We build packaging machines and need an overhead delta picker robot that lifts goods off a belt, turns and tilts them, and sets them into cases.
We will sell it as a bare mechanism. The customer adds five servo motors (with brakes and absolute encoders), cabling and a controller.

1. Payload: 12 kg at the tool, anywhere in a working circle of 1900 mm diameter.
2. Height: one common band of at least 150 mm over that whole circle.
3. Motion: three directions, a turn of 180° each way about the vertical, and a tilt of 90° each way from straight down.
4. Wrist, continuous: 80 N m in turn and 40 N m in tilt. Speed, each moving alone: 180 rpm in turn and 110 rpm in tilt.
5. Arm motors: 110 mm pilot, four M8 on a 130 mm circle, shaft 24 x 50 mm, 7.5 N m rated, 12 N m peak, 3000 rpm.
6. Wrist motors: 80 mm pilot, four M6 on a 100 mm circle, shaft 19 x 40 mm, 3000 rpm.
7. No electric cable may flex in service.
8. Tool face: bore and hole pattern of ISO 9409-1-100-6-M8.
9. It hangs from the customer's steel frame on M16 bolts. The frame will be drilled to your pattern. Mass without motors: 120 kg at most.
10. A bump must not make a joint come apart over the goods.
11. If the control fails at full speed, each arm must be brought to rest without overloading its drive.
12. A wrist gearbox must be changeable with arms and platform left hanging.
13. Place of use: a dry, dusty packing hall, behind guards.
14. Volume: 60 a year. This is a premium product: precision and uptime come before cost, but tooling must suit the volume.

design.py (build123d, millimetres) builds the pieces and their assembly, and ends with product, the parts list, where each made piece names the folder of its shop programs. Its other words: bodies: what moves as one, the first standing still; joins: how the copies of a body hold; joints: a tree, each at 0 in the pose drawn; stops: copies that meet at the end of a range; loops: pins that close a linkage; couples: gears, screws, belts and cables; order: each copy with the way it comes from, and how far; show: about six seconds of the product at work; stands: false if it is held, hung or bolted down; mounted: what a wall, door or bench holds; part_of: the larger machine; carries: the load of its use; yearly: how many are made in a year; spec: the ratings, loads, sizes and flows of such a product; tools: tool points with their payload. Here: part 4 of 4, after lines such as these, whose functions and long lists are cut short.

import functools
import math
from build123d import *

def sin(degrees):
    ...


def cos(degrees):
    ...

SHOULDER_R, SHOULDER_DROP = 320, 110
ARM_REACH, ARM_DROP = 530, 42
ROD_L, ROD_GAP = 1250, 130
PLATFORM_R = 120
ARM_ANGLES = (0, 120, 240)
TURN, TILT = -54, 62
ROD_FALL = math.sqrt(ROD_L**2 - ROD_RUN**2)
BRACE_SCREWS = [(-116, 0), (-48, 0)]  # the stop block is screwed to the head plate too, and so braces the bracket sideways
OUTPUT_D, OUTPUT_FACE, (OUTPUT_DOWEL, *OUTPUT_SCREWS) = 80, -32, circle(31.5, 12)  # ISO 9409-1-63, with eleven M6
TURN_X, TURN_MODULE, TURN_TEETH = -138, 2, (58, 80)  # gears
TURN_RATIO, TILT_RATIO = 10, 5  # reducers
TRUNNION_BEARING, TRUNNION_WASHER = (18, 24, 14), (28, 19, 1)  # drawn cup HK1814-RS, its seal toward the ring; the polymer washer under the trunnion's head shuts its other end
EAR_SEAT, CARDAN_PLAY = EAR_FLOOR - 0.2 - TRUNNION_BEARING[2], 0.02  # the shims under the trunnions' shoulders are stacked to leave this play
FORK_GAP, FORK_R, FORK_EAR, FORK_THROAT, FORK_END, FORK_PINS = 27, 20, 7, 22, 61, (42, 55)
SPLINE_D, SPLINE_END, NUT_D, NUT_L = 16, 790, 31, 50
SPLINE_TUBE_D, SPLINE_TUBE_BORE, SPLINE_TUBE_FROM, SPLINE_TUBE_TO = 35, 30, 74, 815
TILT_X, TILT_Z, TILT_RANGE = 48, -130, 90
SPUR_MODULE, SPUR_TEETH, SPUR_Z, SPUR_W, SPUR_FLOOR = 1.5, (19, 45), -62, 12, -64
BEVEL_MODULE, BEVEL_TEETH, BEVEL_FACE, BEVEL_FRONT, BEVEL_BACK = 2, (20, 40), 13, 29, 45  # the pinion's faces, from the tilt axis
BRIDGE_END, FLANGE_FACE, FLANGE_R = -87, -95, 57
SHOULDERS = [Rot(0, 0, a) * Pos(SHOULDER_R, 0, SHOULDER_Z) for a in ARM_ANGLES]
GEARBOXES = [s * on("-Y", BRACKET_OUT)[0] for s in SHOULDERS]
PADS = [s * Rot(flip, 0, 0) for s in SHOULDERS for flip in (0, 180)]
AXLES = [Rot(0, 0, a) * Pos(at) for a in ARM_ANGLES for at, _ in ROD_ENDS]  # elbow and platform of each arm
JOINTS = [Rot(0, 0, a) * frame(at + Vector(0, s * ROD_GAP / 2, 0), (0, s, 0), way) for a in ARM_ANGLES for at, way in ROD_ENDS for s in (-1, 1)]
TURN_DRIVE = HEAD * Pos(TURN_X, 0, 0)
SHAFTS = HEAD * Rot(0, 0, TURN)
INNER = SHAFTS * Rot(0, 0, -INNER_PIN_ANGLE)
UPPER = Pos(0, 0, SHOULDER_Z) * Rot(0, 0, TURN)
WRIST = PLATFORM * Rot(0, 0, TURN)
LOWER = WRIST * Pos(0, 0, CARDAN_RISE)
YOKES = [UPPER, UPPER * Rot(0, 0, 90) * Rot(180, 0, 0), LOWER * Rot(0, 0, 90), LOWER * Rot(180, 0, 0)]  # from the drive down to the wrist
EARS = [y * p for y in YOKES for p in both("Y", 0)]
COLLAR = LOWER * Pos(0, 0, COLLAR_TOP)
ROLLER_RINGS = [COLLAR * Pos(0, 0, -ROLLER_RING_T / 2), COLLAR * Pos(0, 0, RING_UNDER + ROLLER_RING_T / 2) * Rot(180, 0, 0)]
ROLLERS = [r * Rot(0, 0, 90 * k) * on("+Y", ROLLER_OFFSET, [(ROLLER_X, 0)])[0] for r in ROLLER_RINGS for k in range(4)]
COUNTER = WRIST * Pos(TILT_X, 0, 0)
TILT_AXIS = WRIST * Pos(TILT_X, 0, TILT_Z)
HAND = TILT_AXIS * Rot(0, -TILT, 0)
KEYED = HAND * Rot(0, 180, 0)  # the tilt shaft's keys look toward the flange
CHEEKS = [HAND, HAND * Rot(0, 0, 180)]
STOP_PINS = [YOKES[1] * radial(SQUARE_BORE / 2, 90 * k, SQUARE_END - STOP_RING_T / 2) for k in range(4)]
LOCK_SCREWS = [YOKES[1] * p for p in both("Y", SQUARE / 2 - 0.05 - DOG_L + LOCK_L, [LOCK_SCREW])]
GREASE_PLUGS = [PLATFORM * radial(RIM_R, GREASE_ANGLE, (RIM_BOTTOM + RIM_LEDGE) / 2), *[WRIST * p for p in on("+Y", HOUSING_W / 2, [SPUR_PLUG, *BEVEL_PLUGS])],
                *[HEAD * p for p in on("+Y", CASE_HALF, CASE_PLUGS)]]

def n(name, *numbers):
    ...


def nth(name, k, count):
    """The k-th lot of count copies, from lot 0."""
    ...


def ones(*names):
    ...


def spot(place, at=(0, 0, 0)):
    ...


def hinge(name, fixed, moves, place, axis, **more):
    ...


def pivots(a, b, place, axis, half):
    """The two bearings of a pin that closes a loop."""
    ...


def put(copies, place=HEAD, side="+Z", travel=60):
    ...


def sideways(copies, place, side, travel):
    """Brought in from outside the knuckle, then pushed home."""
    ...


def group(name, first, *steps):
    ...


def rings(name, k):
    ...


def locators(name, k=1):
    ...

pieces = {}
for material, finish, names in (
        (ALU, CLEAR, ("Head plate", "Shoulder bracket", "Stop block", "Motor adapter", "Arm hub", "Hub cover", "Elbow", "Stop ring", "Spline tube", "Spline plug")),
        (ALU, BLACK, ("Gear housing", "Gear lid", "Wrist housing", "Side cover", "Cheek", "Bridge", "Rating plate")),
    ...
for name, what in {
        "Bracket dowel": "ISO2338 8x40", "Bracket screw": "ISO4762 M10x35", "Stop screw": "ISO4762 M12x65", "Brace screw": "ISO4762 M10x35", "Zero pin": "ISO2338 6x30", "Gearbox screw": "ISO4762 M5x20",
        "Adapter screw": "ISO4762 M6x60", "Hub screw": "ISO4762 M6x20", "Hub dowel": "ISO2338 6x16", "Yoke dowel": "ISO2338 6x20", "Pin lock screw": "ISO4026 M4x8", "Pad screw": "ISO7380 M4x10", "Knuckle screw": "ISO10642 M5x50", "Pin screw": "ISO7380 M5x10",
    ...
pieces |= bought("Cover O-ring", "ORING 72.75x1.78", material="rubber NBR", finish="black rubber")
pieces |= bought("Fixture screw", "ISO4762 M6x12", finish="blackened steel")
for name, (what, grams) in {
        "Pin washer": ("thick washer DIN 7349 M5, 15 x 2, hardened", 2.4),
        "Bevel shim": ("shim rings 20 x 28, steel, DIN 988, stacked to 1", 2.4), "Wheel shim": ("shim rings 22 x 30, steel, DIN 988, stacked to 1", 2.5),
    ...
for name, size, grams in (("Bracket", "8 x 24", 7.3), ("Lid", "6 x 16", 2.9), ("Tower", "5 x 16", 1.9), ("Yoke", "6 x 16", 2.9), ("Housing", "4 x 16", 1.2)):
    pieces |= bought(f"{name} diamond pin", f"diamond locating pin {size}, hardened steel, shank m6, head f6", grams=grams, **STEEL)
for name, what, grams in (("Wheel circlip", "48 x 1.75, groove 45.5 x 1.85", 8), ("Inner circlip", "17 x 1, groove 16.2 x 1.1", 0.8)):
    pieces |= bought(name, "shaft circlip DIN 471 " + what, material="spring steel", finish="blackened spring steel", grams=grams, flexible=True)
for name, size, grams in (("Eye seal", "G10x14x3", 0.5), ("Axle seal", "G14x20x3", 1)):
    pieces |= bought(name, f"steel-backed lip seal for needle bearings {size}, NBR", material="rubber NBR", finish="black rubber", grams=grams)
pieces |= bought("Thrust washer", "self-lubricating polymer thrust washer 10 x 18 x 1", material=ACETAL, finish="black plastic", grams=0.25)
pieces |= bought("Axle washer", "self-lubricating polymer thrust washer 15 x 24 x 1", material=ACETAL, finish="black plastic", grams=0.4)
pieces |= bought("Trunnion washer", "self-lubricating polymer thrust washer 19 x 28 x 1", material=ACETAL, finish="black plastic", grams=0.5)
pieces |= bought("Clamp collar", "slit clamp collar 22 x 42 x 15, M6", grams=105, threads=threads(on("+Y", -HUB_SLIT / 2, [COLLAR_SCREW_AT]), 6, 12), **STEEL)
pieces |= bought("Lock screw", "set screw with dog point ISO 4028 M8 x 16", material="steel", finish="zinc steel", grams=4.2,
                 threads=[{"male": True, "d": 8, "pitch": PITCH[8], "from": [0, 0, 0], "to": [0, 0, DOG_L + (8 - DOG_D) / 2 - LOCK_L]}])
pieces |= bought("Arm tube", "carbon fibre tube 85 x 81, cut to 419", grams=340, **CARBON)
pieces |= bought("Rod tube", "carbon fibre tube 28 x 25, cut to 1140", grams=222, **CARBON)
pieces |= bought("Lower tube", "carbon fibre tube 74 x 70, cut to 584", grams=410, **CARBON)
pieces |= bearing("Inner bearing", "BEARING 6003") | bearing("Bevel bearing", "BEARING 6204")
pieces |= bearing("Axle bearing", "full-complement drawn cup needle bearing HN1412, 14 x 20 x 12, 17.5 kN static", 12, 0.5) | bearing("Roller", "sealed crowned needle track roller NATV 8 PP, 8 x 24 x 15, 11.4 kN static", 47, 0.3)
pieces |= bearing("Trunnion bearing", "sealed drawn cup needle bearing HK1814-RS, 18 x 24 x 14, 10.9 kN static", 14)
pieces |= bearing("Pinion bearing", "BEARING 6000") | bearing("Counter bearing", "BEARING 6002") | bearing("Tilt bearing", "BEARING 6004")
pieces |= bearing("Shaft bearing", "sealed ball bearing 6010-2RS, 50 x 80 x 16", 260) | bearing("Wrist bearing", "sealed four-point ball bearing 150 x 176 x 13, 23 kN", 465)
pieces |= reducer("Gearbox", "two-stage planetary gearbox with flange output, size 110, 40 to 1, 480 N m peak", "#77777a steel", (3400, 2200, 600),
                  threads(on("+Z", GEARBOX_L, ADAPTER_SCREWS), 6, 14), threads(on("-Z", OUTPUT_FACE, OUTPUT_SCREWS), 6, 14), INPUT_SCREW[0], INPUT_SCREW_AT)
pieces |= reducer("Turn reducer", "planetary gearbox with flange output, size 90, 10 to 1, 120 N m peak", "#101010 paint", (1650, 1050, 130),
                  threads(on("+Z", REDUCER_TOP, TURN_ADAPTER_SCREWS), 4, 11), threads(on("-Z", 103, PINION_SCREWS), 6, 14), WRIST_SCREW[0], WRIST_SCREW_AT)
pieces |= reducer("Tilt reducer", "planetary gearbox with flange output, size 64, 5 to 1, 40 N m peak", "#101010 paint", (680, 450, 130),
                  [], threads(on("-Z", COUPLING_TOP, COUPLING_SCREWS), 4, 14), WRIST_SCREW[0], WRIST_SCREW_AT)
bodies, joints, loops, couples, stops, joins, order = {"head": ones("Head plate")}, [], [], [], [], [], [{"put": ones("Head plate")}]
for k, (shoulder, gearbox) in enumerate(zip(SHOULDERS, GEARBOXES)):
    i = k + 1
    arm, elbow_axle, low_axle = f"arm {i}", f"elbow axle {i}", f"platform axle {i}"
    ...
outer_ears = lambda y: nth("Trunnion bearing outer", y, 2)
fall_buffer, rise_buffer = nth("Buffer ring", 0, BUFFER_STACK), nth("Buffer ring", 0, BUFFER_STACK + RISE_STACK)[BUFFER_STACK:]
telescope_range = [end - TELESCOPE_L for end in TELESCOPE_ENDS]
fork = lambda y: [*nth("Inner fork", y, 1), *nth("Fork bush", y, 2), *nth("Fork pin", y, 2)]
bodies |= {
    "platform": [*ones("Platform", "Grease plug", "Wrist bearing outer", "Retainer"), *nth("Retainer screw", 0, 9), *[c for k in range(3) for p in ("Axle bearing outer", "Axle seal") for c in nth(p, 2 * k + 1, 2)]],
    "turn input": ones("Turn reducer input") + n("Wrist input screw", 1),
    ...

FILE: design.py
joints += [
    hinge("turn", "head", "hollow shaft", UPPER, "+Z"),  # endless: no cable passes it
    hinge("turn pinion", "head", "turn pinion", TURN_DRIVE, "+Z"),
    hinge("turn input", "head", "turn input", TURN_DRIVE, "+Z"),
    hinge("upper ring", "hollow shaft", "upper ring", UPPER, "+Y"),
    hinge("upper member", "upper ring", "upper member", UPPER, "+X"),
    {"name": "telescope", "type": "slide", "on": "upper member", "moves": "lower member", "at": spot(COLLAR), "axis": [0, 0, -1], "range": telescope_range},
    hinge("lower ring", "lower member", "lower ring", LOWER, "+X"),
    hinge("wrist", "platform", "wrist", WRIST, "+Z"),
    hinge("tilt", "wrist", "hand", TILT_AXIS, "-Y", range=[-TILT_RANGE - TILT, TILT_RANGE - TILT]),  # the controller's limits, with no stop
    hinge("countershaft", "wrist", "countershaft", COUNTER, "+Z"),
    hinge("wrist pinion", "wrist", "wrist pinion", WRIST, "+Z"),
    hinge("inner shaft", "head", "inner shaft", UPPER, "+Z"),
    hinge("tilt input", "head", "tilt input", UPPER, "+Z"),
    hinge("upper cross", "inner shaft", "upper cross", UPPER, "+Y"),
    hinge("spline shaft", "upper cross", "spline shaft", UPPER, "+X"),
    {"name": "spline", "type": "slide", "on": "spline shaft", "moves": "spline tube", "at": spot(LOWER, (0, 0, SPLINE_TUBE_TO - NUT_L / 2)), "axis": [0, 0, -1]},
    hinge("lower cross", "spline tube", "lower cross", LOWER, "+X"),
    *[hinge(f"roller {k + 1}", "lower member", f"roller {k + 1}", place, "+Z") for k, place in enumerate(ROLLERS)],
]
# A two-part telescope is shorter than the three shoulders' travel together. The controller keeps the platform inside its stroke; past that its buffers end the rise and fall, and the pads each arm's own swing.
# An overrun at 1.5 m/s with the drives at peak, or a fall with the brakes open, gives up to 10 kN; a pair of trunnions bears 15 kN before a shoulder lifts, and their needles 22.
stops += [{"joint": "telescope", "at": at, "between": pair} for at, pair in zip(telescope_range, (["Stop ring-1", rise_buffer[-1]], [fall_buffer[0], "Roller ring-2"]))]
loops += pivots("lower ring", "wrist", LOWER, "+Y", EAR_SEAT + TRUNNION_BEARING[2] / 2) + pivots("lower cross", "wrist pinion", LOWER, "+Y", FORK_GAP / 2 + 3)
couples += [  # power flows from the inputs; each train is listed from its output back
    {"follows": "turn pinion", "drive": "turn", "ratio": -TURN_TEETH[1] / TURN_TEETH[0], "between": ones("Turn pinion", "Turn wheel")},
    {"follows": "turn input", "drive": "turn pinion", "ratio": TURN_RATIO, "between": ones("Turn reducer input", "Turn reducer output"), "unit": True},
    {"follows": "countershaft", "drive": "tilt", "ratio": -BEVEL_TEETH[1] / BEVEL_TEETH[0], "between": ones("Bevel pinion", "Bevel wheel")},
    {"follows": "wrist pinion", "drive": "countershaft", "ratio": -SPUR_TEETH[1] / SPUR_TEETH[0], "between": ones("Wrist pinion", "Countershaft")},
    {"follows": "tilt input", "drive": "inner shaft", "ratio": TILT_RATIO, "between": ones("Tilt reducer input", "Tilt reducer output"), "unit": True},
    *[{"follows": f"roller {k}", "drive": "telescope", "friction": True, "between": [f"Roller outer-{k}", "Square member-1"]} for k in range(1, 9)],
]
joins += [
    *[[a + "-1", b + "-1", "glue"] for a, b in (("Rating plate", "Shoulder bracket"), ("Stop ring", "Square member"), ("Lower tube", "Collar"), ("Lower tube", "Sleeve yoke"),
                                                ("Spline nut", "Spline tube"), ("Spline plug", "Spline tube"))],
    *[[a, b, "glue"] for stack in ([*fall_buffer, "Stop ring-1"], ["Sleeve yoke-1", *rise_buffer]) for a, b in zip(stack, stack[1:])], ["Felt wiper-1", "Roller ring-2", "glue"],
    *[[c, "Pedestal-1", "glue"] for c in n("Shaft bearing outer", 1, 2)],  # retaining compound, as on the countershaft's
    ["Counter bearing outer-1", "Wrist plate-1", "glue"], ["Bevel bearing outer-1", "Wrist housing-1", "glue"],
    ["Square member-1", "Clamp yoke-1", "clamp"], *[["Tilt shaft-1", c, "clamp"] for c in n("Cheek", 1, 2)], ["Coupling-1", "Clamp collar-1", "clamp"], ["Inner shaft-1", "Coupling-1", "clamp"],
    ["Steady bush-1", "Spline tube-1", "snap"], ["Slide bush-1", "Stop ring-1", "snap"],
    *[[c, host, "press"] for host, copies in {
        "Hollow shaft-1": n("Shaft bearing inner", 1, 2) + locators("Yoke") + ones("Turn wheel"), "Inner shaft-1": ones("Inner bearing inner"),
        "Gear housing-1": locators("Lid"), "Tilt tower-1": locators("Tower"), "Drive yoke-1": outer_ears(0), "Clamp yoke-1": outer_ears(1), "Sleeve yoke-1": outer_ears(2),
        "Wrist hub-1": [*outer_ears(3), "Wrist bearing inner-1"], "Platform-1": ["Wrist bearing outer-1"], "Inner cross-1": nth("Cross pin", 0, 4), "Inner cross-2": nth("Cross pin", 1, 4),
        "Wrist housing-1": [*locators("Housing"), "Tilt bearing outer-1"], "Side cover-1": ["Tilt bearing outer-2"],
        "Stop ring-1": nth("Stop pin", 0, 4), "Roller ring-1": nth("Ring spacer", 1, 4), "Roller ring-2": nth("Ring spacer", 0, 8), "Tilt shaft-1": ["Bevel wheel-1"],
        "Wrist pinion-1": ["Pinion bearing inner-1", "Inner bearing inner-2"], "Countershaft-1": ones("Counter bearing inner", "Bevel bearing inner", "Bevel pinion"),
        **{f"Inner fork-{y + 1}": fork(y)[1:] for y in range(4)}}.items() for c in copies],
]


def fit_axle(lot):
    """An axle into an elbow or a lug of the platform; it is held from the open side while the first knuckle finds its dowel."""
    first, second = [[put(rings("Axle bearing", j + 1), JOINTS[j], "+Y", 25), *[put(n(p, j + 1), JOINTS[j], "+Y", 60) for p in ("Axle seal", "Axle washer", "Axle shim", "Knuckle", "Knuckle screw")]] for j in (2 * lot, 2 * lot + 1)]
    axle = group(f"axle {lot + 1}", nth("Axle core", lot, 1), *[put(nth(p, lot, 1), AXLES[lot], "+Y", 45) for p in ("Axle dowel", "Joint axle")])  # the bonding jig centres the sleeve
    return [axle, first[0], put(f"@axle {lot + 1}", AXLES[lot], "+Y", 100), *first[1:], *second]


def eye_stack(k):
    """What is pressed into a rod's eye, in its order, from the chamfered side."""
    return [n("Eye seal", 2 * k), n("Needle cup", k) + n("Needle cage", k), n("Eye seal", 2 * k - 1)]


def fit_ears(y):
    return [put(rings("Trunnion bearing", j + 1), EARS[j], "+Z", 20) for j in (2 * y, 2 * y + 1)]


def fit_trunnions(y):
    """Grease keeps washer and shims on each trunnion as it goes in."""
    return [step for j in (2 * y, 2 * y + 1) for step in (
        group(f"trunnion {j + 1}", n("Trunnion", j + 1), *[put(n(p, j + 1), EARS[j], "-Z", 25) for p in ("Trunnion washer", "Trunnion shim")]),
        put(f"@trunnion {j + 1}", EARS[j], "+Z", 40), put(n("Trunnion screw", j + 1), EARS[j], "+Z", 40))]


def inner_cardan(name, r, *more):
    first, second = 2 * r, 2 * r + 1
    return group(name, n("Inner cross", r + 1), *[put(n("Inner fork", y + 1), YOKES[y], "+Z", 40) for y in (first, second)],
                 *[put(n(p, j + 1), EARS[j], "+Z", 25) for p in ("Fork bush", "Cross pin") for j in range(4 * r, 4 * r + 4)], *more)


def fork_pins(y):
    return put(nth("Fork pin", y, 2), YOKES[y], "+X", 40)


def roller_set(r):
    """A ring with its rollers, their eccentrics still open."""
    steps = []
    for j in range(4 * r, 4 * r + 4):
        steps += [put(rings("Roller", j + 1), ROLLER_RINGS[r], "+Z", 40), put(n("Roller pin", j + 1), ROLLERS[j], "+Z", 50)]
    return group(f"rollers {r + 1}", n("Roller ring", r + 1), *steps)


def plugs(*numbers):
    return [put(n("Grease plug", k), GREASE_PLUGS[k - 1], travel=20) for k in numbers]

for k, (shoulder, gearbox) in enumerate(zip(SHOULDERS, GEARBOXES)):
    i = k + 1
    order += [
        group(f"bracket {i}", n("Shoulder bracket", i), put(locators("Bracket", i))), put(f"@bracket {i}", side="-Z"), put(nth("Bracket screw", k, 3)),
        put([f"Gearbox {p}-{i}" for p in ("case", "output", "input")], gearbox), put(nth("Gearbox screw", k, 16), gearbox, travel=30),
        put(n("Input screw", i), gearbox, "+X", 30), put(n("Motor adapter", i), gearbox, travel=80), put(nth("Adapter screw", k, 4), gearbox, travel=90),
        put(n("Stop block", i), shoulder, "+Y", 30), put(nth("Stop screw", k, 3), shoulder, "+Y", 80), put(nth("Brace screw", k, len(BRACE_SCREWS))),  # both sets are snugged, then tightened
        put(n("Zero pin", i), shoulder, "+Y", 30), put(n("Fixture screw", i), shoulder, "+Y", 20),
        group(f"arm {i}", n("Arm hub", i), put(n("Hub dowel", i), shoulder, "-Y", 20), put(n("Arm tube", i), shoulder, "+X", 70), put(n("Elbow", i), shoulder, "+X", 70),
              *[put(copies, PADS[j], travel=20) for j in (2 * k, 2 * k + 1) for copies in (nth("Pad plate", j, 1), nth("Stop pad", j, 1), nth("Pad screw", j, 2))], *fit_axle(2 * k)),
        put(f"@arm {i}", shoulder, "+Y", 30), put(nth("Hub screw", k, len(OUTPUT_SCREWS)), shoulder, "+Y", 100),
        group(f"hub cover {i}", n("Hub cover", i), put(n("Cover O-ring", i), shoulder, "-Y", 10)), put(f"@hub cover {i}", shoulder, "+Y", 20),
    ]
order += [
    put("Rating plate-1", GEARBOXES[0], travel=10),
    group("hollow shaft", "Hollow shaft-1", put(locators("Yoke"), side="-Z"), put(rings("Shaft bearing", 1), travel=130)),
    group("spindle", "Pedestal-1", put("@hollow shaft", side="-Z", travel=140), put(rings("Shaft bearing", 2), travel=70), put("Wheel key-1", SHAFTS, "+X", 20)),
    group("gear housing", "Gear housing-1", put(locators("Lid"))),
    put("@spindle", travel=100), put("@gear housing", travel=130), put(nth("Pedestal screw", 0, 6), travel=130), put("Turn wheel-1", travel=80), put("Wheel circlip-1"), *plugs(5, 6),
    group("lid", "Gear lid-1", put(ones("Turn reducer case", "Turn reducer output", "Turn reducer input")), put(nth("Turn reducer screw", 0, 4)), put("Wrist input screw-1", side="+Y", travel=30), put("Turn adapter-1"),
          put(nth("Turn adapter screw", 0, 4)), put("Turn pinion-1", side="-Z"), put(nth("Pinion screw", 0, 8), side="-Z")),
    put("@lid"), put(nth("Lid screw", 0, 6)),
    group("inner shaft", "Inner shaft-1", put("Coupling key-1", INNER, "+X", 20), put(rings("Inner bearing", 1), side="-Z", travel=70), put("Inner circlip-1", side="-Z")), put("@inner shaft", side="-Z", travel=180),
    group("drive yoke", "Drive yoke-1", *fit_ears(0)), put("@drive yoke", side="-Z", travel=70), put(nth("Yoke screw", 0, 4), side="-Z", travel=30),
    group("tilt reducer", ones("Tilt reducer case", "Tilt reducer output", "Tilt reducer input"), put("Wrist input screw-2", side="+Y", travel=30), put("Coupling-1", side="-Z", travel=20),
          put(nth("Coupling screw", 0, 4), side="-Z"), put("Clamp collar-1", side="-Z", travel=20), put("Collar screw-1", INNER, "+Y", 30)),
    group("tower", "Tilt tower-1", put("@tilt reducer", side="-Z", travel=100), put(nth("Tilt reducer screw", 0, 8), side="-Z"), put(locators("Tower"), side="-Z")),
    put("@tower", travel=110), put(nth("Tower screw", 0, 4), travel=110),  # the collar's screw is tightened now, through the plinth's back
    *[put(copies, side=side, travel=20) for k, (cover, side) in enumerate((("Tower cover", "-Y"), ("Tower back cover", "+Y"))) for copies in (n(cover), nth("Cover screw", k, 3))],
    put("Tower end cover-1", side="+X", travel=20), put(n("Cover screw", 7, 8), side="+X", travel=20),
    # The ball spline is mated in the open, with the pin holes of its two ends parallel.
    group("spline tube", "Spline tube-1", put("Steady bush-1", travel=25), put("Spline nut-1"), put("Spline plug-1", side="-Z")),
    inner_cardan("upper inner cardan", 0, put("Spline shaft-1", side="-Z"), fork_pins(1), put("@spline tube", side="-Z", travel=600)), put("@upper inner cardan", side="-Z", travel=90), fork_pins(0),
    put("Cardan ring-1", side="-Z", travel=1020), *fit_trunnions(0),
    roller_set(0), roller_set(1),
    group("cartridge", "@rollers 2", put(nth("Ring spacer", 0, 4), side="-Z", travel=20), put(nth("Ring spacer", 1, 4), travel=20), put("Felt wiper-1", travel=40), put("@rollers 1", travel=20)),
    # The rollers are set and locked on the square member with a dial gauge, until each ring's rim is centred on the tracks within 0.01. Tube and collar are bonded on one mandrel that fits both bores,
    # so the rollers' axis meets the slide bush's within 0.3 at the far end of the tube.
    group("square member", "Square member-1", *[put(c, side="-Z", travel=70) for c in (*fall_buffer, "Stop ring-1")], *[put(n("Stop pin", k + 1), at, travel=20) for k, at in enumerate(STOP_PINS)],
          put("Slide bush-1", side="-Z", travel=20), put("@cartridge", travel=320), *[put(nth("Pin lock screw", r, 4), at, travel=20) for r, at in enumerate(ROLLER_RINGS)]),
    group("sleeve yoke", "Sleeve yoke-1", *fit_ears(2), *map(put, rise_buffer)), group("clamp yoke", "Clamp yoke-1", *fit_ears(1)),
    group("telescope", "Lower tube-1", put("@sleeve yoke", side="-Z"), put("Collar-1"), put("@square member", travel=620), put(nth("Tie screw", 0, 4), travel=150), put("Collar cap-1", travel=210), put(nth("Cap screw", 0, 4)),
          put("Collar plug-1", COLLAR, "+X", 10), put("@clamp yoke"), *[put(n("Lock screw", k + 1), at, travel=25) for k, at in enumerate(LOCK_SCREWS)], put("Clamp screw-1", YOKES[1], "+Y")),
    put("@telescope", side="-Z", travel=1030), *fit_trunnions(1), put("Cardan ring-2", side="-Z"), *fit_trunnions(2),
    group("wrist pinion", "Wrist pinion-1", put(rings("Inner bearing", 2)), put(rings("Pinion bearing", 1), side="-Z")),
    group("countershaft", "Countershaft-1", put(rings("Counter bearing", 1)), put(rings("Bevel bearing", 1), side="-Z"), put("Bevel shim-2", side="-Z"), put("Pinion key-1", COUNTER, "+X", 20),
          *[put(c, side="-Z", travel=30) for c in ones("Bevel pinion", "Pinion washer", "Bevel screw")], put("@wrist pinion", WRIST, "-X", 30)),
    group("tilt shaft", "Tilt shaft-1", put("Wheel shim-1", HAND, "-Y", 70), put("Bevel key-1", KEYED, travel=20), put("Bevel wheel-1", HAND, "-Y", 70), put("Bevel shim-1", HAND, "-Y")),
    group("side cover", "Side cover-1", put(rings("Tilt bearing", 2), HAND, "+Y", 20)),
    inner_cardan("lower inner cardan", 1), group("wrist hub", "Wrist hub-1", *fit_ears(3)),
    # The wrist hub is pressed into its bearing while the platform is still open underneath, with the anvil on the inner ring.
    group("platform", "Platform-1", put(rings("Wrist bearing", 1), side="-Z"), put("@wrist hub"), put("Retainer-1", side="-Z"), put(nth("Retainer screw", 0, 9), side="-Z"),
          *plugs(1), *[step for k in range(3) for step in fit_axle(2 * k + 1)]),
    group("wrist", "Wrist housing-1", put(rings("Tilt bearing", 1), WRIST, "-Y", 100), put("@countershaft", travel=70),
          put(locators("Housing")), put("Wrist plate-1"), put(nth("Housing screw", 0, 4)), put("@tilt shaft", WRIST, "-Y", 110), put("@side cover", WRIST, "-Y", 40),
          put(nth("Side screw", 0, 6), WRIST, "-Y", 30), *plugs(2, 3, 4),
          *[put(n(p, j + 1), at, side, 50) for j, at in enumerate(CHEEKS)
            for p, side in (("Cheek spacer", "+Y"), ("Cheek key", "-Z"), ("Cheek", "+Y"), ("End washer", "+Y"), ("Cheek screw", "+Y"), ("Cheek clamp screw", "-X"))],
          put("Bridge-1", HAND, "-Z", 20), put(nth("Bridge screw", 0, 4), HAND, "-Z", 30), put("Tool flange-1", HAND, "-Z", 20), put(nth("Flange screw", 0, 6), HAND, "-Z", 30),
          put("@lower inner cardan"), fork_pins(3), put("@platform", travel=140), put(nth("Wrist hub screw", 0, 8))),
    put("@wrist", side="-Z", travel=100), *fit_trunnions(3), fork_pins(2),
]
for top in (0, 1, 4, 5, 8, 9):
    rod, ends = top // 4 * 2 + top % 4 + 1, (top, top + 2)
    order += [group(f"rod {rod}", n("Rod tube", rod), *[step for j in ends for step in (put(n("Rod end", j + 1), JOINTS[j], "-Z", 40),
                                                                                        *[put(c, JOINTS[j], "+X", 20) for c in eye_stack(j + 1)])]),
              put(f"@rod {rod}", JOINTS[top], "+Y", 26),
              *[step for j in ends for step in (put(nth("Thrust washer", j, 2), JOINTS[j], "+Y", 22),
                                               sideways(n("Rod pin", j + 1), JOINTS[j], "+X", 28), sideways(n("Pin washer", j + 1), JOINTS[j], "-X", 3), sideways(n("Pin screw", j + 1), JOINTS[j], "-X", 12))]]


def reach(x, y, lift, seconds, **wrist):
    move = {}
    for k, angle in enumerate(ARM_ANGLES):
        run, side, fall = x * cos(angle) + y * sin(angle) + PLATFORM_R - SHOULDER_R, y * cos(angle) - x * sin(angle), ARM_DROP + ROD_FALL - lift
        arm, span = math.hypot(ARM_REACH, ARM_DROP), math.hypot(run, fall)
        swing = math.atan2(fall, run) - math.acos((arm**2 + span**2 + side**2 - ROD_L**2) / (2 * arm * span)) - math.atan2(ARM_DROP, ARM_REACH)
        move[f"shoulder {k + 1}"] = round(math.degrees(swing), 1)
    return {"move": move | wrist, "seconds": seconds}


# The mechanism is sold without motors and has no electrics of its own, so it lists no drives and no cables. The buyer's cabinet supplies:
# 400 V three-phase to five servo channels: three shoulder motors (7.5 N m, 12 peak, 3000 rpm) and two wrist motors (turn 6 N m, tilt 3.5 N m), each with an absolute encoder;
# 24 V to their five spring brakes, which hold the pose; and a two-channel stop circuit. All five motors stand still on the head, and the robot works behind guards.
# Rated and peak torque at the joints: shoulders 300 and 480 N m (170 hold 12 kg at the rim), turn 80 and 160 N m, tilt 40 and 75 N m.
product = {
    "name": "Five-axis delta picker 1900 mm, 12 kg", "yearly": 60, "pieces": pieces, "bodies": bodies, "joins": joins, "joints": joints, "loops": loops, "couples": couples, "stops": stops, "order": order,
    "part_of": "packaging machine", "stands": False, "mounted": ones("Head plate"),
    "tools": [{"on": "Tool flange-1", "at": spot(HAND, (0, 0, FLANGE_FACE)), "payload_kg": 12}],
    "show": [
        reach(-420, -560, 130, 1.1, tilt=-TILT), reach(-420, -560, 10, 0.4), reach(-420, -560, 130, 0.4),  # picks from the belt
        reach(760, 120, 150, 1.5, turn=180, tilt=TILT_RANGE - TILT), reach(760, 120, 20, 0.4), reach(620, 120, 140, 0.5),  # sets it on edge in the case
        reach(-560, 480, 140, 1.3, turn=60, tilt=-TILT - 45), reach(0, 0, 0, 1, turn=0, tilt=0),
    ],
    "carries": [{"on": ones("Tool flange"), "newtons": 120}],
    "spec": {"grams": 100000,
             "loads": [{"joint": "turn", "newton_metres": 80}, {"joint": "tilt", "newton_metres": 40}, *[{"joint": f"shoulder {i}", "newton_metres": 300} for i in (1, 2, 3)]]},
}
